# Hand-cranked window regulator for a car door

## Who needs it
Builders of basic cars and light vans still fit wind-up windows. They need a unit that raises, lowers and holds a 3 kg drop glass from a cabin crank.

## Fixed by the door (seen from the cabin, crank end right)
- Four M5 screws on a 229 × 62 mm rectangle. Its long side rises 10.5° toward the crank end.
- Three seats share the mounting plane. The upper seat at the crank end is 11.5 mm nearer the glass, with its screw from the glass side.
- Crank axis: 91.3 mm right of and 6.5 mm above the rectangle's centre, along its own sides. Panel hole: 30 mm.
- Crank: 90 mm long, 10 mm bore, 3 mm pin 22 mm in front of the mounting plane. The shaft ends at 36 mm.
- Glass channel: slot 450 × 10.5 mm, lips 1.5 mm thick, near face 29.5 mm behind the mounting plane. Inside: 14 mm wide, 5 mm deep.
- Apart from what reaches to the channel, everything stays within 25 mm behind the mounting plane.

## Targets
- Lift: at least 280 mm in at most 6 turns.
- Crank force: at most 20 N.
- Half to all of the glass's weight balanced at mid-travel.
- Supports level within 2 mm.
- Crank free play: at most a tenth of a turn.
- 200 N down on the glass is held at any height, with at most 4 mm of drop.
- 100 N on the crank against shut or frozen-shut glass does no lasting damage.
- 10,000 up-and-down cycles in a wet door, -30 to +80 °C; 96 h salt spray (ISO 9227) without red rust.
- Mass: at most 1.3 kg.

## Business
- 20,000 a year, one hand.
- Factory cost: at most €12.
- We make car hardware, with pressing, machining, welding, joining and assembly in house. Suppliers cover castings, plastics, forgings, springs, fasteners, powder metal, heat treatment and coatings.

---

## What the door asks

The glass weighs 30 N. Three cases size the unit:

- **Winding:** 30 N over the full lift.
- **Misuse:** 200 N down on the glass, crank free.
- **Stall:** 100 N on the 90 mm crank, 9 N m, against shut glass.

## Carrying the glass on four given holes

| Option | At the brief's limits | Verdict |
| --- | --- | --- |
| Upright rail and cable | A rail for 280 mm of lift, on holes at most 103 mm apart in height | Poorly held |
| One arm | Its stud wanders about 110 mm along the glass; 30 N × 55 mm = 1.6 N m tips it | Level depends on the window runs |
| Crossed arms | Need a second channel on the panel | No mounting for it |
| Two arms geared 1:1 | Studs rise together and slide apart | Chosen |

The pivots are 60 mm apart, on a line that lies level in the door. At mid-travel the studs are 60 + 2 × arm length apart, so the 450 mm slot allows arms up to 190 mm. I take 170 mm. The arms swing from 62.5° above level, glass shut, to 69° below: 170 × (0.887 + 0.934) = 309 mm. Arms of 150 mm would give 273 mm, too little. Another 3.5° remains before the upper stop.

## Gearing for six turns

The full swing is 135°, so six turns allow 16:1. A 7-tooth pinion on a 99-tooth circle gives 14.1:1 and 5.3 turns. With 12 teeth, the sector would need 170 teeth and a 191 mm pitch radius at module 2.25. Seven teeth keep it at 111 mm. The price is a profile shift against undercut and a contact ratio of only about 1.16.

At stall the sector sees 9 × 14.1 = 127 N m. The tooth force is 127/0.111 = 1,140 N. Half the torque crosses the small gears at about 30 mm radius, 2,100 N. Sector, follower and arms are therefore C45 at 33 HRC, 3.04 mm thick.

## Holding without a heavy crank

Misuse puts 200 N × 0.17 m / 14.1 = 2.4 N m on the pinion.

- A friction disc always set to 2.4 N m would cost 27 N at the crank. The limit is 20 N.
- A self-locking worm would turn the crank's axis through 90°.
- A wrap spring in a drum grips only when the glass drives it. I choose this.

The spindle has a flat tongue with two wings. After 10° one wing pulls an inturned end of the spring, which winds the coil smaller so that it slips. After 13.5° both wings drive the pinion's fork. When the glass drives, the fork pushes that end the other way and the coil opens against the bore.

The spring has four turns and 52° of 2 × 2.2 mm wire, and is 0.35 mm wider than the 20.5 mm bore when free. Closing it takes 0.6 N m. Its hooks should reach yield at about 4.7 N m, an estimate to be tested. That covers misuse but not stall: when the hand lets go, the shut glass can push back with up to 9 − 0.6 = 8.4 N m. Before release the hooks must be made to bear that without yielding and pass the stall test; thicker wire would drag more on the crank. The model still has the hooks estimated to yield at about 4.7 N m.

## Balancing the weight

At level arms the glass asks 30 × 0.17 = 5.1 N m. A spiral of 2.1 × 8 mm strip, about 627 mm long, gives 210,000 × 6.17 / 627 = 2.07 N m per radian. With 30° of preload it is wound 92.5° there: 3.3 N m by this sum, and an estimated 3.5, about two thirds of the weight.

With the glass down it reaches 5.8 N m, against 1.8 from the glass. The brake must therefore lock both ways, and it does.

## Stacking it in 25 mm

The plate has a 5 mm recess for the spiral, whose front edge stays 1.7 mm behind the mounting plane. The gears run behind the plate. The sector's rim steps 4.5 mm forward into the pinion, so the arm can pass 2.0 mm behind the pinion cover. The arms' rear faces end 22.3 mm behind the mounting plane.

The gears bear on raised rings round the pivots, with 0.1 mm end play. A strap holds the small gears in one plane. A pad in the plate, 0.2 mm from the sector's rim, guides it at the pinion.

## Pieces for €12

The cost aim rules out cut gears on turned shafts. Flat gears are blanked, pins are headed, and riveting replaces screws.

| Pieces | Material | Process and what it asks |
| --- | --- | --- |
| Base plate, pinion cover | S355, 1.52 mm, zinc | Drawn, then trimmed and pierced; sloped walls and radii |
| Brake housing | DC01, 1.52 mm, zinc outside | Deep-drawn; cup carbonitrided and ground |
| Strap, tip washers | DC01, zinc | Pressed; the strap has straight bend lines |
| Sector, follower | C45, zinc | Blanked, hardened; teeth wider at the pitch line than the strip is thick |
| Two arms | C45, zinc | Progressive die, hardened; holes clear of bends |
| Pivots, studs, anchor, arm rivets, bosses | C10C, zinc | Cold-headed; soft tails for riveting |
| Spindle | 23MnB4, zinc | Cold-formed, cross-drilled, hardened |
| Pinion with fork | 16MnCr5, blackened | Moulded from powder, case-hardened; draft and lead-ins |
| Spiral, wrap spring, tip springs | Spring steel, blackened | Coiled; hooks of spiral and wrap spring bent soft |

The pinion and fork are one piece. The fork's 8.1 mm radius stands above the 6.2 mm tooth root, so a hob could not run through. Moulding also saves a joint.

Bought parts are five 3.5 mm round-head rivets: three for the brake, two for the strap.

## Building the brake before the gears

1. Rivet the four bosses and the spring anchor into the plate.
2. Put spindle and wrap spring into the greased housing. Its flared mouth closes the coil.
3. Place the housing on the plate, enter the pinion's fork from behind, add the cover and set three rivets.
4. Rivet studs, with washers and springs, to the arms, and the arms to their gears.
5. Slide the sector into the pinion and rivet its pivot. Mesh the follower so that the arms mirror each other, and rivet its pivot.
6. Rivet the strap. Wind the spiral by its preload and hook it on the anchor.

## Checking against the brief

| Target | Verdict |
| --- | --- |
| Door interfaces | Met at nominal sizes: M5 on 229 × 62 mm, one seat 11.5 mm back; crank axis at 91.3 and 6.5 mm; 10 mm crank seat, pin at 22 mm, end at 36 mm; 10 mm studs. Their heads clear the channel's lips by only 0.3 mm, so the depth tolerances must be added up |
| 25 mm depth | Met: 22.3 mm |
| 280 mm lift, 6 turns | Met: 309 mm to shut; 5.3 turns stop to stop |
| 20 N crank force | To be tested; about 10 N before gear friction |
| Half to all balanced | Met by calculation: about two thirds |
| Level within 2 mm | To be tested; estimate 1.4 mm either way |
| Free play, a tenth of a turn | To be tested; 27° in the brake, about 29° with pinion backlash, before play in the bearings |
| Hold 200 N, 4 mm drop | To be tested; 2.4 N m needed, drop estimated at up to 2.9 mm |
| 100 N stall | Not met by calculation: up to 8.4 N m comes back on hooks good for about 4.7; gears and pivots to be tested |
| 10,000 cycles, temperature | To be tested; brake wear is uncertain and must be worked out against the 18° by which the spring's ends may close |
| Salt spray | To be tested; the blackened spiral, tip springs and pinion rely on grease, and need a coating that resists rust by itself, such as zinc flake |
| 1.3 kg | Met: 1.13 kg |
| €12 | Not costed; blanked gears, headed pins and the one-piece pinion serve it, but a costing at 20,000 a year is still due |

The stall test matters most. The small teeth are estimated at 655 MPa of about 850 at yield, the end teeth also have little margin, and the rim of the main pivot's riveted head may yield. The end teeth and this rim must be worked out before release, and the 11.5 mm head enlarged if it yields. I chose greased studs without rollers, which are simpler but wear more. Whether they last 10,000 cycles is open: their wear has to be calculated, and rollers added if it is too great. The arms have no timing mark, so assembly must set them level.

design.py (build123d, millimetres) builds the pieces and their assembly, and ends with product, the parts list, where each made piece names the folder of its shop programs. Its other words: bodies: what moves as one, the first standing still; joins: how the copies of a body hold; joints: a tree, each at 0 in the pose drawn; holds_by: the pair that keeps a setting, or hand, or load; stops: copies that meet at the end of a range; couples: gears, screws, belts and cables; springs: their two ends; order: each copy with the way it comes from, and how far; show: about six seconds of the product at work; stands: false if it is held, hung or bolted down; mounted: what a wall, door or bench holds; set: formed after fitting; part_of: the larger machine; carries: the load of its use; yearly: how many are made in a year; spec: the ratings, loads, sizes and flows of such a product; turn: leaves its place by turning.

FILE: design.py
"""Hand-cranked twin-arm window regulator. Each piece is drawn with +z toward the crank."""
from math import acos, asin, atan2, cos, degrees, pi, radians, sin, tan

from build123d import *
from build123d.topology import topo_explore_connected_faces


def polar(radius, angle, centre=(0, 0)):
    return centre[0] + radius * cos(radians(angle)), centre[1] + radius * sin(radians(angle))


SHEET, STRIP, THIN = 1.52, 3.04, 0.91  # 16, 11 and 20 gauge
FORM_R, STRIP_R = 1.5, 6  # inside radii of what is pressed in sheet and in strip
PLAY, FIT, SLIP, ROOM = 0.05, 0.12, 0.2, 0.3  # each side of a pivot's seat, across a pivot, across a riveted tail or a loose bearing, between pieces that pass
GLASS, MISUSE, CRANK_TORQUE = 30, 200, 9  # N and N on the two studs; N m from a hand's full 100 N on a crank of 90

# Gears: 99 to 7 from the crank to the sector, 1 to 1 from arm to arm
PRESSURE, MODULE, SECTOR_Z = 20, 2.25, 99
SECTOR_THINNED, PINION_THINNED, SYNC_THINNED = 0.2, 0.1, 0.1  # each gear's share of the backlash
SECTOR_R, FIRST_GAP, GAPS = MODULE * (SECTOR_Z / 2 + 1), 136.5, 38
SECTOR_ENDS, SPUR_ROOT = (-3, 138.7), (110, 139.5)
SPUR_R, SPUR_ENDS = 112.5, (140.1, 142)  # the lower stop: blunt, so that a pinion tooth lands on it squarely
PINION_Z, PINION_SHIFT, PINION_D, PINION_W = 7, 0.5, 21.4, 4.7
SYNC_MODULE, SYNC_Z, SYNC_SHIFT, SYNC_FIRST, SYNC_TEETH, FOLLOWER_TEETH = 2.75, 22, -0.1, 149, 13, 15
SYNC_PITCH, SYNC_R, SYNC_ROOT = 360 / SYNC_Z, *(SYNC_MODULE * (SYNC_Z / 2 + SYNC_SHIFT + k) for k in (1, -1.25))
STEP_R, STEP_H, STEP_CREASE, LUG_L = (57.5, 67.5), 4.5, 1, 53
WINDOWS, WINDOW_APEX, WINDOW_R, WINDOW_FLARE, WINDOW_CORNERS = (29.5, 64.5, 99.5), 65, 99, 44, (12.5, 8)
UPPER_EDGE = [(-72.5, 57, 12), (-57, 71.5, 11), (-20, 58, 55), (-3.5, 26, 12)]  # x, y, radius
LOWER_EDGE = [(23.5, 13.5, 8), (63, 21.5, 70), (101.5, -5, 15)]

# Centres, with the arms raised
MAIN, TILT, PIVOT_GAP, RAISED = (-28.5, -5), 10.5, 60, 62.5
DRIVE_ANGLE, DRIVE_GAP = 5.5, MODULE * ((SECTOR_Z + PINION_Z) / 2 + PINION_SHIFT)
SECOND, MESH, DRIVE = polar(PIVOT_GAP, 180 - TILT, MAIN), polar(PIVOT_GAP / 2, 180 - TILT, MAIN), polar(DRIVE_GAP, DRIVE_ANGLE, MAIN)
MAIN_ARM, SECOND_ARM = RAISED - TILT, 180 - RAISED - TILT
PINION_ANGLE = 180 + DRIVE_ANGLE + ((DRIVE_ANGLE - FIRST_GAP) * SECTOR_Z + 360 * (GAPS - 1)) / PINION_Z
FOLLOWER_FIRST = 2 * (180 - TILT) - SYNC_FIRST - 1.5 * SYNC_PITCH - SECOND_ARM  # level in the middle of the backlash
UP_STOP, DOWN_STOP = -49, 1860  # degrees of the crank: 5.3 turns for 314 of lift

# Base plate
PLATE_L, PLATE_H, LIP_Y, LIP_RUN, LIP_H = 250, 93, 40.5, 2, 3
NOTCH_X, NOTCH_Y, LOBE_R = 104, 37.5, 7.5
OVAL_X, OVAL_R, OVAL_DEEP, OVAL_SLOPE = (-84, -8), 37.5, 5, 52
SEAT_R, SEAT_DEEP, SEAT_SLOPE, TAPER = 26.5, 1.5, 45, [(10, -22.5), (80, -16), (80, 25.5), (10, 19)]
DIMPLE_R, BEAD_R, BEAD_DEEP, BEAD_SLOPE = 13.5, (18, 24.5), 2, 42
PAD_AT, PAD_R, PAD_DEEP, PAD_SLOPE = 104, 4.5, 0.85, 25  # under the brake's flange: it guides the sector's rim into the pinion
MOUNT_X, MOUNT_Y, MOUNT_THREAD, MOUNT_CHAMFER = 114.5, 31, 5, 6  # 4 x M5 (ISO 261) for the door's screws
MOUNTS = [(-MOUNT_X, MOUNT_Y), (-MOUNT_X, -MOUNT_Y), (MOUNT_X, -MOUNT_Y), (MOUNT_X, MOUNT_Y)]
BOSS_D, BOSS_H, BOSS_DISH, BOSS_TAIL, BOSS_FLARE = 14, 5, (11, 0.3), 8, (9.5, 0.8)  # the tail is knurled against the screw's torque
BOSS_MOUTH, BOSS_RELIEF, RELIEF_Z = 7, 5.6, -0.5  # the tail is hollow and clear of the thread, which riveting leaves whole
RIVET_D, RIVET_HOLE, RIVET_HEAD = 3.5, 3.7, (6.1, 2.1)

# Arms, and what is riveted to them
ARM_L, ARM_W, ARM_END_R, ARM_TIP = 170, 22, 14, 9.5
JOG_X, JOG_RUN, JOG_ANGLE = 138.5, 10, 15
JOG_H = JOG_RUN * tan(radians(JOG_ANGLE))
ARM_RIVET_X, TAIL_D, SUNK_D, DOME = 45, 6, 9.5, (9.5, 2)
SLOTTED_D, SLOT_W, SLOT_ANGLE, BROAD_HEAD = 15, 2.4, 111, (19.5, 3)
JOURNAL_D, PIVOT_TAIL, PIVOT_SQUARE, SQUARE_R, PIVOT_DOME = 12, 7, 8, 1, (11.5, 2.5)
STUD_D, STUD_L, STUD_HEAD = 10, 9, (13, 3)  # for the slot of the glass channel
STUD_TAIL, STUD_DOME = 7.5, (10, 2)  # the tail bends at 160 MPa when the glass is wound hard shut
WASHER_D, WASHER_HOLE, WASHER_FLAT, WASHER_DISH = 19, STUD_D + 0.4, 14.5, 2.5
TIP_WIRE, TIP_SPRING_D, TIP_SPRING_L, TIP_SPRING_FREE = 1, 13, STUD_L - THIN, 16
STRAP_PITCH, STRAP_SPAN, STRAP_W, STRAP_MID, STRAP_FOOT, STRAP_R = 56, 41.6, 8, 16, 11, 0.8
STRAP_SIDE = [(18, STRAP_W / 2), (3, STRAP_MID / 2), (-3, STRAP_MID / 2), (-18, STRAP_W / 2)]

# Counterbalance: 3.5 N m at mid-stroke, two thirds of the glass's weight. Spring, pivot and anchor stay below the bosses' faces.
BAND_T, BAND_W, BAND_EDGE, PRELOAD = 2.1, 8, 0.4, 30  # width, and degrees of preload
COILS, LEAN, FAR, FAR_PITCH = 5, 8, 13.5, 3.6  # it is coiled evenly; the anchor's pull draws the coils to one side, where they slide on each other
NEAR, NEAR_PITCH = 8.7, 2.45
HOOK_AT, HOOK_R, INNER_TAIL, LAST_R, OUTER_TAIL = 7, 3, 13.5, 27, 4
ANCHOR_R, ANCHOR_ANGLE, ANCHOR_HEAD = 33, 8.5, (7, 1.2)
ANCHOR_D, ANCHOR_TAIL, ANCHOR_FLARE = 5.5, 4, (6.5, 1)
LOOP_R = (ANCHOR_HEAD[0] + SLIP + BAND_T) / 2
LOOP_SHIFT = degrees((ANCHOR_HEAD[0] + SLIP - ANCHOR_D) / 2 / ANCHOR_R)  # the preload holds the loop under the anchor's head
LOOP = polar(ANCHOR_R, ANCHOR_ANGLE - LOOP_SHIFT)

# Brake. Turned by the crank, a wing of the spindle pulls an end of the wrap spring, which slips at 0.6 N m; then both wings drive the pinion's fork.
# Turned by the glass, a leg of the fork pushes that end back, and the coil locks in the bore. Its hooks limit it to 4.7 N m, twice the misuse load.
FLANGE_D, RIVET_R, RIVET_ANGLES = 49, 20, (-90, 0, 90)
BORE, SPINDLE_D, SHOULDER_Z, NECK_Z = 20.5, 15, (14.5, 16), 20.5
SEAT_D, SPINDLE_Z, CROSS_D, CROSS_Z, CENTRE_D = 10, 41, 3, 27, 1.5  # the crank's seat, with the hole for its 3 mm pin (ISO 8752)
COLLAR_D, COLLAR_Z, WING_W, WING_R, PILOT_D = 18.5, 13.7, 5.2, 7.4, 5
WIRE_W, WIRE_H, WIRE_EDGE, WRAP_TURNS, WRAP_PITCH, WRAP_Z = 2, 2.2, 0.3, 4, 2.4, 2.2
WRAP_FREE = 28  # free, it unwinds so many degrees and is 0.35 wider than the bore
TANG_AT, TANG_R, TANG_L = 26, 2, 1.2  # each end: degrees from the wing's middle, which leaves 10 to its flank; bend; straight
LOCK_PLAY, DRIVE_PLAY = 5, 13.5  # degrees from the fork to an end, and to the wings; it still locks when wear has closed the ends by 18
FORK_D, FORK_BORE, LEDGE_Z, FLOOR_Z, LEAD_IN, ROOT_R, DRAFT = 16.2, 7, 0.8, -2, 0.8, 0.5, 0.5
COVER_D, COVER_BORE, COVER_CUT = 51, 24.5, 5.5
BRAKE_ANGLE = PINION_ANGLE + LOCK_PLAY  # at rest the counterbalance holds the fork against an end of the wrap spring
NECK_BORE, PINION_BORE, WRAP_R = SPINDLE_D + ROOM, PILOT_D + SLIP, (BORE - WIRE_W) / 2

# Levels, from the plate's front face
SEAT_Z, OVAL_Z, DIMPLE_Z = -SEAT_DEEP, -OVAL_DEEP, -OVAL_DEEP - BEAD_DEEP
HEAD_Z, GEAR_Z, BAND_Z = DIMPLE_Z + PLAY, DIMPLE_Z - SHEET - PLAY, OVAL_Z + ROOM
ARM_Z = GEAR_Z - STRIP
TIP_Z, STRAP_H = ARM_Z - STRIP - JOG_H, OVAL_Z - SHEET - ARM_Z + 2 * ROOM
PINION_FACE, WING_Z, FORK_TOP = SEAT_Z - SHEET - SLIP, FLOOR_Z + ROOT_R, COLLAR_Z - 2 * PLAY
COVER_Z = PINION_FACE - PINION_W - SLIP
PILOT_Z = COVER_Z - SHEET  # flush with the cover: the main arm passes 2 behind it

ANCHOR, PAD = polar(ANCHOR_R, ANCHOR_ANGLE, MAIN), polar(PAD_AT, DRIVE_ANGLE, MAIN)
BRAKE_RIVETS = [polar(RIVET_R, DRIVE_ANGLE + a, DRIVE) for a in RIVET_ANGLES]
STRAP_RIVETS = [polar(STRAP_PITCH / 2, a - TILT, MESH) for a in (90, 270)]
PLATE_HOLES = [(JOURNAL_D + FIT, DIMPLE_Z, [MAIN, SECOND]), (ANCHOR_TAIL + SLIP, OVAL_Z, [ANCHOR]), (RIVET_HOLE, OVAL_Z, STRAP_RIVETS),
               (FORK_D + SLIP, SEAT_Z, [DRIVE]), (RIVET_HOLE, SEAT_Z, BRAKE_RIVETS), (BOSS_TAIL + SLIP, 0, MOUNTS)]

# Sections of the round pieces: radius, z
HOUSING_FACE = [(FLANGE_D / 2, SEAT_Z), (BORE / 2, SEAT_Z), (BORE / 2, SHOULDER_Z[0]), (NECK_BORE / 2, SHOULDER_Z[1]), (NECK_BORE / 2, NECK_Z)]
COVER_FACE = [(0, COVER_Z), (COVER_BORE / 2, COVER_Z), (COVER_BORE / 2, SEAT_Z - SHEET), (COVER_D / 2, SEAT_Z - SHEET)]
WASHER_FACE = [(0, 0), (WASHER_FLAT / 2, 0), (WASHER_D / 2 + 1, WASHER_DISH)]
SEAT_SIDE = [(0, SPINDLE_Z - CENTRE_D / 4), (CENTRE_D / 2, SPINDLE_Z), (SEAT_D / 2 - 0.5, SPINDLE_Z), (SEAT_D / 2, SPINDLE_Z - 0.5),
             (SEAT_D / 2, NECK_Z + 3), (SPINDLE_D / 2, NECK_Z + 0.5)]
COLLAR_SIDE = [(SPINDLE_D / 2, SHOULDER_Z[1] - ROOM), (COLLAR_D / 2, SHOULDER_Z[0] + ROOM), (COLLAR_D / 2, COLLAR_Z)]
PILOT_SIDE = [(PILOT_D / 2, WING_Z), (PILOT_D / 2, PILOT_Z + 0.3), (PILOT_D / 2 - 0.3, PILOT_Z), (0, PILOT_Z)]
RELIEF_SIDE = [(BOSS_RELIEF / 2, RELIEF_Z), (0, RELIEF_Z + BOSS_RELIEF / 2)]


def rounded(points, radii=()):
    """A face through the points, with a radius (or 0) at each."""
    with BuildSketch(mode=Mode.PRIVATE) as face:
        with BuildLine():
            Polyline(*points, close=True)
        make_face()
        for point, radius in zip(points, radii):
            if radius:
                fillet(face.vertices().sort_by_distance(point)[0], radius)
    return face.sketch


def wall(points, thickness, inner=FORM_R, first=None):
    """The section of a sheet: one face follows the points, the metal lies to their right. The first bend may have a radius of its own."""
    ways = [(Vector(b) - Vector(a)).normalized() for a, b in zip(points, points[1:])]
    sides = [Vector(w.Y, -w.X) for w in ways]
    back = [Vector(p) + (a + b) * thickness / (1 + a.dot(b)) for p, a, b in zip(points, sides[:1] + sides, sides + sides[-1:])]
    left = [a.cross(b).Z > 0 for a, b in zip(ways, ways[1:])]
    radii = [first or inner] + [inner] * len(left)
    near, far = ([0, *(r + thickness * (turn != side) for r, turn in zip(radii, left)), 0] for side in (True, False))
    return rounded([*map(Vector, points), *back[::-1]], near + far[::-1])


def turned(section):
    """A section (radius, z) revolved about z."""
    with BuildPart(mode=Mode.PRIVATE) as part:
        with BuildSketch(Plane.XZ):
            add(section)
        revolve(axis=Axis.Z)
    return part.part


def headed(*steps, edge=0.4):
    """A pin from (diameter, from z, to z) steps, front first, with the corners of its widest step rounded."""
    points = [(d / 2, z) for d, *ends in steps for z in ends]
    widest = max(r for r, _ in points)
    return turned(rounded([(0, points[0][1]), *points, (0, points[-1][1])], [0, *(edge * (r == widest) for r, _ in points), 0]))


def dome(d, h, z):
    """A riveted head that stands on the level z; a negative height points to the rear."""
    with BuildSketch(mode=Mode.PRIVATE) as section:
        with BuildLine():
            TangentArc((0, z + h), (d / 2, z + h / 4), tangent=(1, 0))
            Polyline((d / 2, z + h / 4), (d / 2, z), (0, z), (0, z + h))
        make_face()
    return turned(section.sketch)


def creases(part, hollow):
    """The sharp inside (hollow) or outside edges of a part."""
    found = []
    for edge in part.edges():
        sides = [Face(f) for f in topo_explore_connected_faces(edge, part)]
        if len(sides) == 2 and sides[0].normal_at(edge @ 0.5).dot(sides[1].normal_at(edge @ 0.5)) < 0.99 and edge.is_interior == hollow:
            found.append(edge)
    return found


def tooth_gap(module, teeth, thinned, shift=0):
    """The gap between two involute teeth, on +x."""
    pitch, angle = module * teeth / 2, radians(PRESSURE)
    base, root, tip = pitch * cos(angle), pitch + (shift - 1.25) * module, pitch + (shift + 1.1) * module
    half = (pi / 2 - 2 * shift * tan(angle) + thinned / module) / teeth - tan(angle) + angle
    radii = [max(base, root) + (tip - max(base, root)) * (k / 6) ** 2 for k in range(7)]
    flank = [polar(r, degrees(half + tan(acos(base / r)) - acos(base / r))) for r in radii]
    foot = polar(root, degrees(atan2(flank[0][1], flank[0][0])))
    with BuildSketch(mode=Mode.PRIVATE) as gap:
        with BuildLine():
            Spline(*flank)
            if root < base:
                Line(foot, flank[0])
            mirror(about=Plane.XZ)
            Line(foot, (foot[0], -foot[1]))
            ThreePointArc(flank[-1], (tip + 1, 0), (flank[-1][0], -flank[-1][1]))
        make_face()
        fillet(gap.vertices().sort_by(Axis.X)[:2], 0.25 * module)
    return gap.sketch


def plate_form(skin):
    """All that lies before the plate's front face (skin 0) or its rear face (skin SHEET)."""
    crest, root = FORM_R + skin, FORM_R + SHEET - skin
    grow = lambda slope: skin * tan(radians(slope / 2))
    lip = LIP_Y + grow(degrees(atan2(LIP_H, LIP_RUN)))
    half = [(lip, skin), (lip + LIP_RUN, skin - LIP_H), (PLATE_H, skin - LIP_H), (PLATE_H, -20)]
    dimple, inner, outer = DIMPLE_R + grow(BEAD_SLOPE), BEAD_R[0] - grow(BEAD_SLOPE), BEAD_R[1] + grow(BEAD_SLOPE)
    run = BEAD_DEEP / tan(radians(BEAD_SLOPE))
    bead = turned(rounded([(inner, 0), (outer, 0), (outer - run, BEAD_DEEP), (inner + run, BEAD_DEEP)]))
    with BuildPart(mode=Mode.PRIVATE) as form:  # drawn rear side up
        with BuildSketch(Plane.YZ):  # stepped long edges
            add(rounded(half + [(-y, z) for y, z in half[::-1]], [crest, root, 0, 0, 0, 0, root, crest]))
        extrude(amount=PLATE_L * 0.6, both=True)
        with BuildSketch(Plane.XY.offset(skin)):  # tapered recess and the brake's seat
            with Locations(DRIVE):
                Circle(SEAT_R)
            Polygon(*TAPER, align=None)
            fillet([v for v in vertices() if OVAL_X[1] + OVAL_R < v.X < DRIVE[0]], 8)
            if skin:
                offset(amount=grow(SEAT_SLOPE), kind=Kind.INTERSECTION)
        extrude(amount=SEAT_DEEP, taper=90 - SEAT_SLOPE)
        with BuildSketch(Plane.XY.offset(skin)):  # oval recess
            SlotCenterPoint((sum(OVAL_X) / 2, 0), (OVAL_X[1], 0), 2 * (OVAL_R + grow(OVAL_SLOPE)))
        extrude(amount=OVAL_DEEP, taper=90 - OVAL_SLOPE)
        with Locations(*[(*pivot, skin + OVAL_DEEP) for pivot in (MAIN, SECOND)]):
            add(bead)
            Cone(dimple, dimple - run, BEAD_DEEP, align=(Align.CENTER, Align.CENTER, Align.MIN))
        with BuildSketch(Plane.XY.offset(skin + SEAT_DEEP)):  # the rim's pad
            with Locations(PAD):
                Circle(PAD_R + grow(PAD_SLOPE))
        extrude(amount=PAD_DEEP, taper=90 - PAD_SLOPE)
        for hollow, radius in ((False, crest), (True, root)):
            fillet([e for e in creases(form.part, hollow) if abs(e.center().X) < PLATE_L / 2 and abs(e.center().Y) < LIP_Y], radius)
    return form.part.mirror(Plane.XY)


def plate_outline():
    x, y = PLATE_L / 2, PLATE_H / 2
    with BuildSketch(mode=Mode.PRIVATE) as outline:
        add(rounded([(-x, -y), (x, -y), (x, MOUNT_Y), (MOUNT_X + 3, NOTCH_Y), (NOTCH_X, NOTCH_Y), (NOTCH_X, y), (-x, y)], [1, 1, 1, 0, 1, 1, 1]))
        with Locations(MOUNTS[3]):
            Circle(LOBE_R)
    return outline.sketch


def make_base_plate():
    with BuildPart() as plate:
        add(plate_form(SHEET))
        add(plate_form(0), mode=Mode.SUBTRACT)
        extrude(plate_outline(), 10, both=True, mode=Mode.INTERSECT)
        for d, z, places in PLATE_HOLES:
            with Locations(*[(*p, z) for p in places]):
                Hole(d / 2, 2 * SHEET)
    return plate.part


def small_gear(first, teeth):
    """A synchronising arc: its teeth run counterclockwise from the gap at the angle first."""
    with BuildSketch(mode=Mode.PRIVATE) as gear:
        with BuildLine():
            arc = CenterArc((0, 0), SYNC_R, first, teeth * SYNC_PITCH)
            Polyline(arc @ 1, (0, 0), arc @ 0)
        make_face()
        with PolarLocations(0, teeth + 1, first, (teeth + 1) * SYNC_PITCH):
            add(tooth_gap(SYNC_MODULE, SYNC_Z, SYNC_THINNED, SYNC_SHIFT), mode=Mode.SUBTRACT)
    return gear.sketch


def sector_outline():
    start, end = (polar(SECTOR_R, a) for a in SECTOR_ENDS)
    hub = [polar(SYNC_ROOT, SYNC_FIRST + k * SYNC_PITCH) for k in (0, SYNC_TEETH)]
    spur = [polar(SPUR_R, a) for a in SPUR_ENDS]
    with BuildSketch(mode=Mode.PRIVATE) as outline:
        with BuildLine():
            ThreePointArc(start, (0, SECTOR_R), end)
            FilletPolyline(end, polar(*SPUR_ROOT), *spur, radius=0.5)
            FilletPolyline(spur[1], *[p[:2] for p in UPPER_EDGE], hub[0], radius=[p[2] for p in UPPER_EDGE])
            Polyline(hub[0], (0, 0), hub[1])
            FilletPolyline(hub[1], *[p[:2] for p in LOWER_EDGE], start, radius=[p[2] for p in LOWER_EDGE])
        make_face()
        add(small_gear(SYNC_FIRST, SYNC_TEETH))
        with PolarLocations(0, GAPS, FIRST_GAP, -GAPS * 360 / SECTOR_Z):  # the uncut end stops the pinion with the glass up
            add(tooth_gap(MODULE, SECTOR_Z, SECTOR_THINNED), mode=Mode.SUBTRACT)
    return outline.sketch


def window():
    apex = WINDOW_APEX, 0
    with BuildSketch(mode=Mode.PRIVATE) as hole:
        add(rounded([apex, polar(WINDOW_R, -WINDOW_FLARE, apex), polar(WINDOW_R, WINDOW_FLARE, apex)], [WINDOW_CORNERS[0], 0, 0]))
        Circle(WINDOW_R, mode=Mode.INTERSECT)
        fillet([v for v in vertices() if v.X > WINDOW_R - 10 and abs(v.Y) > 1], WINDOW_CORNERS[1])
    return hole.sketch


def sector_dish():
    return turned(wall([(0, 0), (STEP_R[0], 0), (STEP_R[1], STEP_H), (SECTOR_R + 15, STEP_H)], STRIP, STRIP_R, STEP_CREASE))


def make_main_sector():
    with BuildPart() as sector:
        with BuildSketch():
            add(sector_outline())
            for angle in WINDOWS:
                add(window(), rotation=angle, mode=Mode.SUBTRACT)
            RectangleRounded(PIVOT_SQUARE + SLIP, PIVOT_SQUARE + SLIP, SQUARE_R, rotation=SLOT_ANGLE, mode=Mode.SUBTRACT)
        extrude(amount=10, both=True)
        add(sector_dish(), mode=Mode.INTERSECT)
        with Locations(polar(ARM_RIVET_X, MAIN_ARM)):
            CounterSinkHole((TAIL_D + SLIP) / 2, SUNK_D / 2, counter_sink_angle=90)
    return sector.part


def follower_outline():
    with BuildSketch(mode=Mode.PRIVATE) as outline:
        Circle(SYNC_ROOT - 0.5)
        Rectangle(LUG_L, ARM_W, align=(Align.MIN, Align.CENTER))
        fillet([v for v in vertices() if v.X < LUG_L - 1 and v.Y], 6)
        fillet(vertices().group_by(Axis.X)[-1], 2)
        add(small_gear(FOLLOWER_FIRST, FOLLOWER_TEETH))
    return outline.sketch


def make_follower_gear():
    with BuildPart() as gear:
        extrude(follower_outline(), STRIP, dir=(0, 0, -1))
        Hole((PIVOT_TAIL + SLIP) / 2)
        with Locations((ARM_RIVET_X, 0)):
            CounterSinkHole((TAIL_D + SLIP) / 2, SUNK_D / 2, counter_sink_angle=90)
    return gear.part

def make_lift_arm():
    with BuildPart() as arm:
        with BuildSketch(Plane.XZ):
            add(wall([(-ARM_W, 0), (JOG_X, 0), (JOG_X + JOG_RUN, -JOG_H), (ARM_L + ARM_W, -JOG_H)], STRIP, STRIP_R))
        extrude(amount=ARM_W / 2, both=True)
        with BuildSketch():
            end = ARM_L + ARM_TIP - ARM_END_R
            SlotCenterPoint((end / 2, 0), (end, 0), 2 * ARM_END_R)
        extrude(amount=-10, mode=Mode.INTERSECT)
        for x, tail in ((0, PIVOT_TAIL), (ARM_RIVET_X, TAIL_D), (ARM_L, STUD_TAIL)):
            with Locations((x, 0)):
                Hole((tail + SLIP) / 2)
    return arm.part

def make_arm_rivet():
    sunk = (SUNK_D - TAIL_D) / 2
    with BuildPart() as rivet:
        add(turned(rounded([(0, 0), (0, -2 * STRIP), (TAIL_D / 2, -2 * STRIP), (TAIL_D / 2, -sunk), (SUNK_D / 2, 0)])))
        add(dome(DOME[0], -DOME[1], -2 * STRIP))
    return rivet.part


def make_main_pivot():
    with BuildPart() as pivot:
        add(headed((SLOTTED_D, BAND_Z + BAND_W, HEAD_Z), (JOURNAL_D, HEAD_Z, GEAR_Z), (PIVOT_TAIL, GEAR_Z, ARM_Z - STRIP)))
        with BuildSketch(Plane.XY.offset(ARM_Z)):
            RectangleRounded(PIVOT_SQUARE, PIVOT_SQUARE, SQUARE_R)
        extrude(amount=STRIP)
        with BuildSketch(Plane.XY.offset(BAND_Z)):
            Rectangle(2 * SLOTTED_D, SLOT_W)
        extrude(amount=BAND_W, mode=Mode.SUBTRACT)
        add(dome(PIVOT_DOME[0], -PIVOT_DOME[1], ARM_Z - STRIP))
    return pivot.part


def make_second_pivot():
    with BuildPart() as pivot:
        add(headed((BROAD_HEAD[0], HEAD_Z + BROAD_HEAD[1], HEAD_Z), (JOURNAL_D, HEAD_Z, GEAR_Z), (PIVOT_TAIL, GEAR_Z, ARM_Z - STRIP), edge=0.6))
        add(dome(PIVOT_DOME[0], -PIVOT_DOME[1], ARM_Z - STRIP))
    return pivot.part


def spiral_path():
    """The strip's centre line from the inner tail outward: a length for a straight, (radius, degrees) for a bend."""
    hook = Vector(HOOK_AT, HOOK_R).rotate(Axis.Z, SLOT_ANGLE - LEAN)
    first = (hook.X ** 2 + (NEAR + hook.Y) ** 2 - HOOK_R ** 2) / (2 * (NEAR + hook.Y - HOOK_R))
    handover = degrees(atan2(hook.Y + NEAR - first, hook.X)) % 360
    coils = [((NEAR + NEAR_PITCH * ((k + 1) // 2) + FAR + FAR_PITCH * (k // 2)) / 2, 180) for k in range(2 * COILS)]
    span = Vector(LOOP).rotate(Axis.Z, -LEAN) - Vector(0, LAST_R - NEAR - COILS * NEAR_PITCH)
    leave = degrees(atan2(span.Y, span.X) + asin((LAST_R + LOOP_R) / span.length))
    return [INNER_TAIL, (HOOK_R, handover + 90 + LEAN - SLOT_ANGLE), (first, 270 - handover), *coils, (LAST_R, leave),
            (span.length ** 2 - (LAST_R + LOOP_R) ** 2) ** 0.5, (LOOP_R, -180 - LEAN - leave), OUTER_TAIL]


def make_spiral_spring():
    at, way = Vector(polar(HOOK_AT - INNER_TAIL, SLOT_ANGLE)), Vector(polar(1, SLOT_ANGLE))
    with BuildPart() as spring:
        with BuildLine() as path:
            for move in spiral_path():
                leg = JernArc(at, way, *move) if isinstance(move, tuple) else Line(at, at + way * move)
                at, way = leg @ 1, leg % 1
        with BuildSketch(Plane(path.line @ 0, x_dir=(0, 0, 1), z_dir=path.line % 0)):
            RectangleRounded(BAND_W, BAND_T, BAND_EDGE)
        sweep(path=path.line)
    return spring.part


def make_spring_anchor():
    rear, neck = OVAL_Z - SHEET, BAND_Z + BAND_W + 2 * PLAY
    with BuildPart() as anchor:
        add(headed((ANCHOR_HEAD[0], neck + ANCHOR_HEAD[1], neck), (ANCHOR_D, neck, OVAL_Z), (ANCHOR_TAIL, OVAL_Z, rear), edge=0.2))
        add(dome(ANCHOR_FLARE[0], -ANCHOR_FLARE[1], rear))
    return anchor.part


def make_mounting_boss():
    end = -SHEET - BOSS_FLARE[1]
    with BuildPart() as boss:
        add(headed((BOSS_D, BOSS_H, 0), (BOSS_TAIL, 0, -SHEET), (BOSS_FLARE[0], -SHEET, end), edge=0.8))
        add(turned(rounded([(0, end), (BOSS_MOUTH / 2, end), (BOSS_RELIEF / 2, -SHEET), *RELIEF_SIDE])), mode=Mode.SUBTRACT)
        with BuildSketch(Plane.XY.offset(BOSS_H)):
            Circle(BOSS_DISH[0] / 2)
        extrude(amount=-BOSS_DISH[1], mode=Mode.SUBTRACT)
        with Locations((0, 0, BOSS_H - BOSS_DISH[1])):
            CounterSinkHole(MOUNT_THREAD / 2, MOUNT_CHAMFER / 2, counter_sink_angle=90)
    return boss.part


def strap_outline(pitch):
    with BuildSketch(mode=Mode.PRIVATE) as outline:
        Rectangle(pitch, STRAP_W)
        Polygon(*STRAP_SIDE, *[(-x, -y) for x, y in STRAP_SIDE], align=None)
        with GridLocations(pitch, 0, 2, 1):
            Circle(STRAP_FOOT / 2)
    return outline.sketch


def make_bridge_strap():
    leg, end = STRAP_SPAN / 2, STRAP_PITCH
    with BuildPart() as strap:
        with BuildSketch(Plane.XZ):
            add(wall([(-end, 0), (-leg, 0), (-leg, -STRAP_H), (leg, -STRAP_H), (leg, 0), (end, 0)], SHEET, STRAP_R))
        extrude(amount=STRAP_MID, both=True)
        extrude(strap_outline(STRAP_PITCH), 10, both=True, mode=Mode.INTERSECT)
        with GridLocations(STRAP_PITCH, 0, 2, 1):
            Hole(RIVET_HOLE / 2)
    return strap.part


def make_brake_housing():
    with BuildPart() as housing:
        add(turned(wall(HOUSING_FACE, SHEET)))
        with Locations(*[polar(RIVET_R, a) for a in RIVET_ANGLES]):
            Hole(RIVET_HOLE / 2)
    return housing.part


def make_pinion_cover():
    with BuildPart() as cover:
        add(turned(wall(COVER_FACE, SHEET)))
        with BuildSketch():  # open toward the sector
            with Locations((-COVER_CUT, 0)):
                Rectangle(COVER_D, 2 * COVER_D, align=(Align.MIN, Align.CENTER))
            Circle(COVER_BORE / 2 - FORM_R - 0.2)
            fillet([v for v in vertices() if 1 < abs(v.Y) < COVER_BORE / 2], 2)
        extrude(amount=-20, mode=Mode.INTERSECT)
        Hole((PILOT_D + SLIP) / 2)
        with Locations(*[polar(RIVET_R, a) for a in RIVET_ANGLES]):
            Hole(RIVET_HOLE / 2)
    return cover.part


def wedge(angle, offset):
    """The wedge on +x between two faces that lie so far outside the radials at plus and minus the angle."""
    heel = polar(offset, angle + 90)
    toe = polar(FORK_D, angle, heel)
    return rounded([(heel[0], -heel[1]), (toe[0], -toe[1]), toe, heel])


def make_pinion():
    with BuildPart() as pinion:
        with BuildSketch(Plane.XY.offset(PINION_FACE)):
            Circle(PINION_D / 2)
            with PolarLocations(0, PINION_Z, 180 / PINION_Z):
                add(tooth_gap(MODULE, PINION_Z, PINION_THINNED, PINION_SHIFT), mode=Mode.SUBTRACT)
        extrude(amount=-PINION_W)
        with BuildSketch(Plane.XY.offset(PINION_FACE)):  # the fork, whose round foot runs in the plate
            Circle(FORK_D / 2)
        extrude(amount=FORK_TOP - PINION_FACE, taper=DRAFT)
        with BuildSketch(Plane.XY.offset(FLOOR_Z)):  # its legs meet the spindle's wings flat
            Circle(FORK_BORE / 2)
            with PolarLocations(0, 2):
                add(wedge(DRIVE_PLAY, WING_W / 2))
        extrude(amount=FORK_TOP - FLOOR_Z, taper=-DRAFT, mode=Mode.SUBTRACT)
        with BuildSketch(Plane.XY.offset(FORK_TOP)):  # and the ends of the wrap spring
            add(wedge(TANG_AT + LOCK_PLAY, TANG_R + WIRE_W / 2))
        extrude(amount=LEDGE_Z - FORK_TOP, taper=DRAFT, mode=Mode.SUBTRACT)
        fillet([e for e in creases(pinion.part, True) if e.center().Z > PINION_FACE + 1], ROOT_R)
        tips = edges().group_by(Axis.Z)[-1].sort_by_distance(polar(FORK_D / 2, TANG_AT + LOCK_PLAY))
        chamfer(tips[1:], LEAD_IN)  # the face that meets the spring's front end keeps its full height
        Hole(PINION_BORE / 2)
    return pinion.part


def make_wrap_spring():
    turns = WRAP_TURNS + 2 * TANG_AT / 360
    coil = Helix(WRAP_PITCH, WRAP_PITCH * turns, WRAP_R, (0, 0, WRAP_Z)).rotate(Axis.Z, -TANG_AT).edge()
    with BuildPart() as spring:
        for end, sense in ((0, -1), (1, 1)):
            way, inward = (coil % end) * sense, Vector(polar(-1, sense * TANG_AT))
            with BuildLine() as tang:
                hook = TangentArc(coil @ end, coil @ end + (way + inward) * TANG_R, tangent=way)
                Line(hook @ 1, hook @ 1 + inward * TANG_L)
            with BuildSketch(Plane(coil @ end, x_dir=inward, z_dir=way)) as wire:
                RectangleRounded(WIRE_W, WIRE_H, WIRE_EDGE)
            sweep(path=tang.line)
        sweep(wire.sketch, coil, is_frenet=True)
    return spring.part


def wings():
    """The driver's section, a flat tongue. One of its two wings lies between the ends of the wrap spring."""
    with BuildSketch(mode=Mode.PRIVATE) as section:
        Circle(WING_R)
        Rectangle(SPINDLE_D, WING_W, mode=Mode.INTERSECT)
        fillet([v for v in vertices() if abs(v.Y) > 1], 0.4)
    return section.sketch


def make_spindle():
    with BuildPart() as spindle:
        add(turned(rounded([*SEAT_SIDE, *COLLAR_SIDE, (PILOT_D / 2, COLLAR_Z), *PILOT_SIDE[1:]])))
        with BuildSketch(Plane.XY.offset(WING_Z)):
            add(wings())
        extrude(amount=COLLAR_Z - WING_Z)
        with Locations(Location((0, 0, CROSS_Z), (90, 0, 0))):
            Hole(CROSS_D / 2)
    return spindle.part


def make_tip_stud():
    neck = -STRIP - STUD_L
    with BuildPart() as stud:
        add(headed((STUD_TAIL, 0, -STRIP), (STUD_D, -STRIP, neck), (STUD_HEAD[0], neck, neck - STUD_HEAD[1]), edge=0.6))
        add(dome(*STUD_DOME, 0))
    return stud.part


def make_tip_washer():
    with BuildPart() as washer:
        add(turned(wall(WASHER_FACE, THIN)))
        Cylinder(WASHER_D / 2, 10, mode=Mode.INTERSECT)
        Hole(WASHER_HOLE / 2)
    return washer.part


def make_tip_spring():
    with BuildPart() as spring:
        with BuildSketch():
            Circle(TIP_SPRING_D / 2)
            Circle(TIP_SPRING_D / 2 - TIP_WIRE, mode=Mode.SUBTRACT)
        extrude(amount=TIP_SPRING_L)
    return spring.part


def make_rivet(grip):
    d, h = RIVET_HEAD
    with BuildPart() as rivet:
        with BuildSketch(Plane.XZ):
            with BuildLine():
                top = TangentArc((0, h), (d / 2, 0), tangent=(1, 0))
                bottom = TangentArc((0, -grip - h), (d / 2, -grip), tangent=(1, 0))
                Polyline(top @ 1, (RIVET_D / 2, 0), (RIVET_D / 2, -grip), bottom @ 1)
                Line(top @ 0, bottom @ 0)
            make_face()
        revolve(axis=Axis.Z)
    return rivet.part


def place(centre=(0, 0), z=0, angle=0, flip=0):
    """From the plate's face to the product, which stands on a long edge with the crank toward -y."""
    return Location((0, 0, PLATE_H / 2), (90, 0, 0)) * Location((*centre, z), (flip, 0, angle))


def spot(centre, z=0):
    return [round(v, 3) for v in place(centre, z).position]


ARMS = [(MAIN, MAIN_ARM), (SECOND, SECOND_ARM)]
TIPS = [polar(ARM_L, angle, pivot) for pivot, angle in ARMS]

if __name__ == "__main__":
    boss, arm, arm_rivet, stud, washer, tip_spring = make_mounting_boss(), make_lift_arm(), make_arm_rivet(), make_tip_stud(), make_tip_washer(), make_tip_spring()
    brake_rivet, strap_rivet = make_rivet(3 * SHEET), make_rivet(2 * SHEET)
    assembly = Compound(children=[
        place() * make_base_plate(),  # Base plate-1
        *[place(p) * boss for p in MOUNTS[:3]],  # Mounting boss
        place(MOUNTS[3], -SHEET, flip=180) * boss,  # Mounting boss-4
        place(ANCHOR) * make_spring_anchor(),  # Spring anchor-1
        place(MAIN, GEAR_Z) * make_main_sector(),  # Main sector-1
        place(SECOND, GEAR_Z, SECOND_ARM) * make_follower_gear(),  # Follower gear-1
        *[place(pivot, ARM_Z, angle) * arm for pivot, angle in ARMS],  # Lift arm
        *[place(polar(ARM_RIVET_X, angle, pivot), GEAR_Z) * arm_rivet for pivot, angle in ARMS],  # Arm rivet
        *[place(p, ARM_Z - JOG_H) * stud for p in TIPS],  # Tip stud
        *[place(p, TIP_Z - TIP_SPRING_L) * washer for p in TIPS],  # Tip washer
        *[place(p, TIP_Z - TIP_SPRING_L) * tip_spring for p in TIPS],  # Tip spring
        place(MAIN, 0, SLOT_ANGLE) * make_main_pivot(),  # Main pivot-1
        place(SECOND) * make_second_pivot(),  # Second pivot-1
        place(MAIN, BAND_Z + BAND_W / 2) * make_spiral_spring(),  # Spiral spring-1
        place(MESH, OVAL_Z - SHEET, 90 - TILT) * make_bridge_strap(),  # Bridge strap-1
        *[place(p, OVAL_Z) * strap_rivet for p in STRAP_RIVETS],  # Strap rivet
        place(DRIVE, 0, DRIVE_ANGLE) * make_brake_housing(),  # Brake housing-1
        place(DRIVE, 0, BRAKE_ANGLE) * make_spindle(),  # Spindle-1
        place(DRIVE, 0, BRAKE_ANGLE) * make_wrap_spring(),  # Wrap spring-1
        place(DRIVE, 0, PINION_ANGLE) * make_pinion(),  # Pinion-1
        place(DRIVE, 0, DRIVE_ANGLE) * make_pinion_cover(),  # Pinion cover-1
        *[place(p, SEAT_Z + SHEET) * brake_rivet for p in BRAKE_RIVETS],  # Brake rivet
    ])

FRONT, REAR = [0, -1, 0], [0, 1, 0]
DOWN = [-round(sin(radians(TILT)), 3), 0, -round(cos(radians(TILT)), 3)]  # in the door the line of the pivots lies level
OUT_OF_MESH = [round(b - a, 3) for a, b in zip(spot(MAIN), spot(polar(-5, DRIVE_ANGLE, MAIN)))]  # the sector's teeth slide in under the cover
SWING = [end * PINION_Z / SECTOR_Z for end in (UP_STOP, DOWN_STOP)]
STALL = round(1000 * CRANK_TORQUE * SECTOR_Z / PINION_Z / (ARM_L * cos(radians(RAISED))))  # N on the two studs, with the glass wound hard shut
DC01, C10C, C45, SPRING = "steel DC01", "cold-heading steel C10C", "steel C45", "spring steel"
S355, POWDER = "structural steel S355", "case-hardening steel 16MnCr5"
ZINC, YELLOW, BLACK = "zinc steel", "#9a875f zinc steel", "blackened steel"
MADE = {"Base plate": (S355, ZINC), "Mounting boss": (C10C, ZINC), "Spring anchor": (C10C, ZINC), "Main sector": (C45, YELLOW),
        "Follower gear": (C45, YELLOW), "Lift arm": (C45, ZINC), "Arm rivet": (C10C, YELLOW), "Tip stud": (C10C, ZINC),
        "Tip washer": (DC01, ZINC), "Tip spring": (SPRING, BLACK), "Main pivot": (C10C, ZINC), "Second pivot": (C10C, ZINC),
        "Spiral spring": (SPRING, BLACK), "Bridge strap": (DC01, ZINC), "Brake housing": (DC01, ZINC), "Spindle": ("bolt steel 23MnB4", ZINC),
        "Wrap spring": (SPRING, BLACK), "Pinion": (POWDER, BLACK), "Pinion cover": (S355, ZINC)}
RIVETED = ["Mounting boss", "Spring anchor", "Arm rivet", "Tip stud", "Main pivot", "Second pivot"]


def put(way, *copies):
    return {"put": list(copies), "from": way, "travel": 60}


def arm_pieces(k):
    return [f"{name}-{k}" for name in ("Lift arm", "Arm rivet", "Tip stud", "Tip washer", "Tip spring")]


def arm_group(k, gear):
    arm, rivet, stud, washer, spring = arm_pieces(k)
    return {"group": f"arm {k}", "steps": [{"put": [stud]}, *[put(FRONT, c) for c in (washer, spring, arm, gear, rivet)]]}


product = {
    "name": "Twin-arm window regulator",
    "yearly": 20000,
    "pieces": {
        **{name: {"folder": name.lower().replace(" ", "_"), "material": material, "finish": finish, **({"set": True} if name in RIVETED else {})}
           for name, (material, finish) in MADE.items()},
        "Strap rivet": {"bought": f"RIVET {RIVET_D}x{2 * SHEET:g}"},
        "Brake rivet": {"bought": f"RIVET {RIVET_D}x{3 * SHEET:g}"}},
    "bodies": {
        "frame": ["Base plate-1"],
        "drive": ["Spindle-1", "Wrap spring-1", "Pinion-1"],  # the spindle has 14 degrees of free play each way, the spring less
        "main arm": ["Main sector-1", "Main pivot-1", *arm_pieces(1)],  # on both arms the washer slides on its stud and squeezes the spring
        "second arm": ["Follower gear-1", "Second pivot-1", *arm_pieces(2)]},
    "joins": [
        *[[f"Mounting boss-{k}", "Base plate-1", "stake"] for k in (1, 2, 3, 4)],
        ["Spring anchor-1", "Base plate-1", "stake"],
        *[[pin, f"Lift arm-{k}", "stake"] for k, pivot in ((1, "Main"), (2, "Second")) for pin in (f"{pivot} pivot-1", f"Arm rivet-{k}", f"Tip stud-{k}")]],
    "joints": [
        {"name": "crank", "type": "hinge", "on": "frame", "moves": "drive", "at": spot(DRIVE), "axis": FRONT, "range": [UP_STOP, DOWN_STOP],
         "holds_by": ["Wrap spring-1", "Brake housing-1"]},
        {"name": "main lift", "type": "hinge", "on": "frame", "moves": "main arm", "at": spot(MAIN, DIMPLE_Z), "axis": FRONT, "range": [-SWING[1], -SWING[0]]},
        {"name": "second lift", "type": "hinge", "on": "frame", "moves": "second arm", "at": spot(SECOND, DIMPLE_Z), "axis": FRONT, "range": SWING}],
    "couples": [
        {"follows": "main lift", "drive": "crank", "ratio": -PINION_Z / SECTOR_Z, "between": ["Main sector-1", "Pinion-1"]},
        {"follows": "second lift", "drive": "main lift", "ratio": -1, "between": ["Follower gear-1", "Main sector-1"]}],
    "stops": [{"joint": "crank", "at": end, "between": ["Pinion-1", "Main sector-1"]} for end in (UP_STOP, DOWN_STOP)],
    "springs": [{"copy": "Spiral spring-1", "from": ["frame", spot((MAIN[0] + LOOP[0] - OUTER_TAIL, MAIN[1] + LOOP[1] - LOOP_R), BAND_Z + BAND_W / 2)],
                 "to": ["main arm", spot(polar(HOOK_AT - INNER_TAIL, SLOT_ANGLE, MAIN), BAND_Z + BAND_W / 2)]}],

    "order": [  # brake, gears, pivots, spiral and studs are greased as they go in
        {"put": ["Base plate-1"]},
        put(FRONT, "Mounting boss-1", "Mounting boss-2", "Mounting boss-3", "Spring anchor-1"), put(REAR, "Mounting boss-4"),
        {"group": "brake", "steps": [{"put": ["Brake housing-1"]}, put(REAR, "Spindle-1"), put(REAR, "Wrap spring-1")]},  # the cup's flared mouth closes the coil
        put(FRONT, "@brake"), put(REAR, "Pinion-1"),  # wings and spring ends show through the plate; the fork is turned against the near end and pushed home
        put(REAR, "Pinion cover-1"), put(FRONT, "Brake rivet-1", "Brake rivet-2", "Brake rivet-3"),
        arm_group(1, "Main sector-1"), {"put": ["@arm 1"], "path": [OUT_OF_MESH, [0, 60, 0]]}, put(FRONT, "Main pivot-1"),
        arm_group(2, "Follower gear-1"), put(REAR, "@arm 2"), put(FRONT, "Second pivot-1"),
        put(REAR, "Bridge strap-1"), put(FRONT, "Strap rivet-1", "Strap rivet-2"),
        {**put(FRONT, "Spiral spring-1"), "turn": {"at": spot(MAIN), "axis": FRONT, "angle": LOOP_SHIFT}}],  # it is first wound by its preload
    "show": [{"move": {"crank": 1800}, "seconds": 3}, {"move": {"crank": 0}, "seconds": 3}],
    "carries": [{"on": ["Tip stud-1", "Tip stud-2"], "newtons": GLASS, "way": DOWN}],

    "spec": {"grams": 1130, "mates": [[f"Mounting boss-{k}", f"M{MOUNT_THREAD}"] for k in (1, 2, 3, 4)],
             "work": [{"drive": "crank", "by": "hand", "out": "main lift", "travel": 130, "newtons": GLASS * ARM_L}],
             "loads": [*[{"on": f"Tip stud-{k}", "newtons": max(MISUSE, STALL) / 2, "way": DOWN, "at": spot(tip, TIP_Z - STUD_L + THIN)} for k, tip in enumerate(TIPS, 1)],
                       {"joint": "crank", "newton_metres": CRANK_TORQUE}]},
    "stands": False, "mounted": [f"Mounting boss-{k}" for k in (1, 2, 3, 4)], "part_of": "car door"}
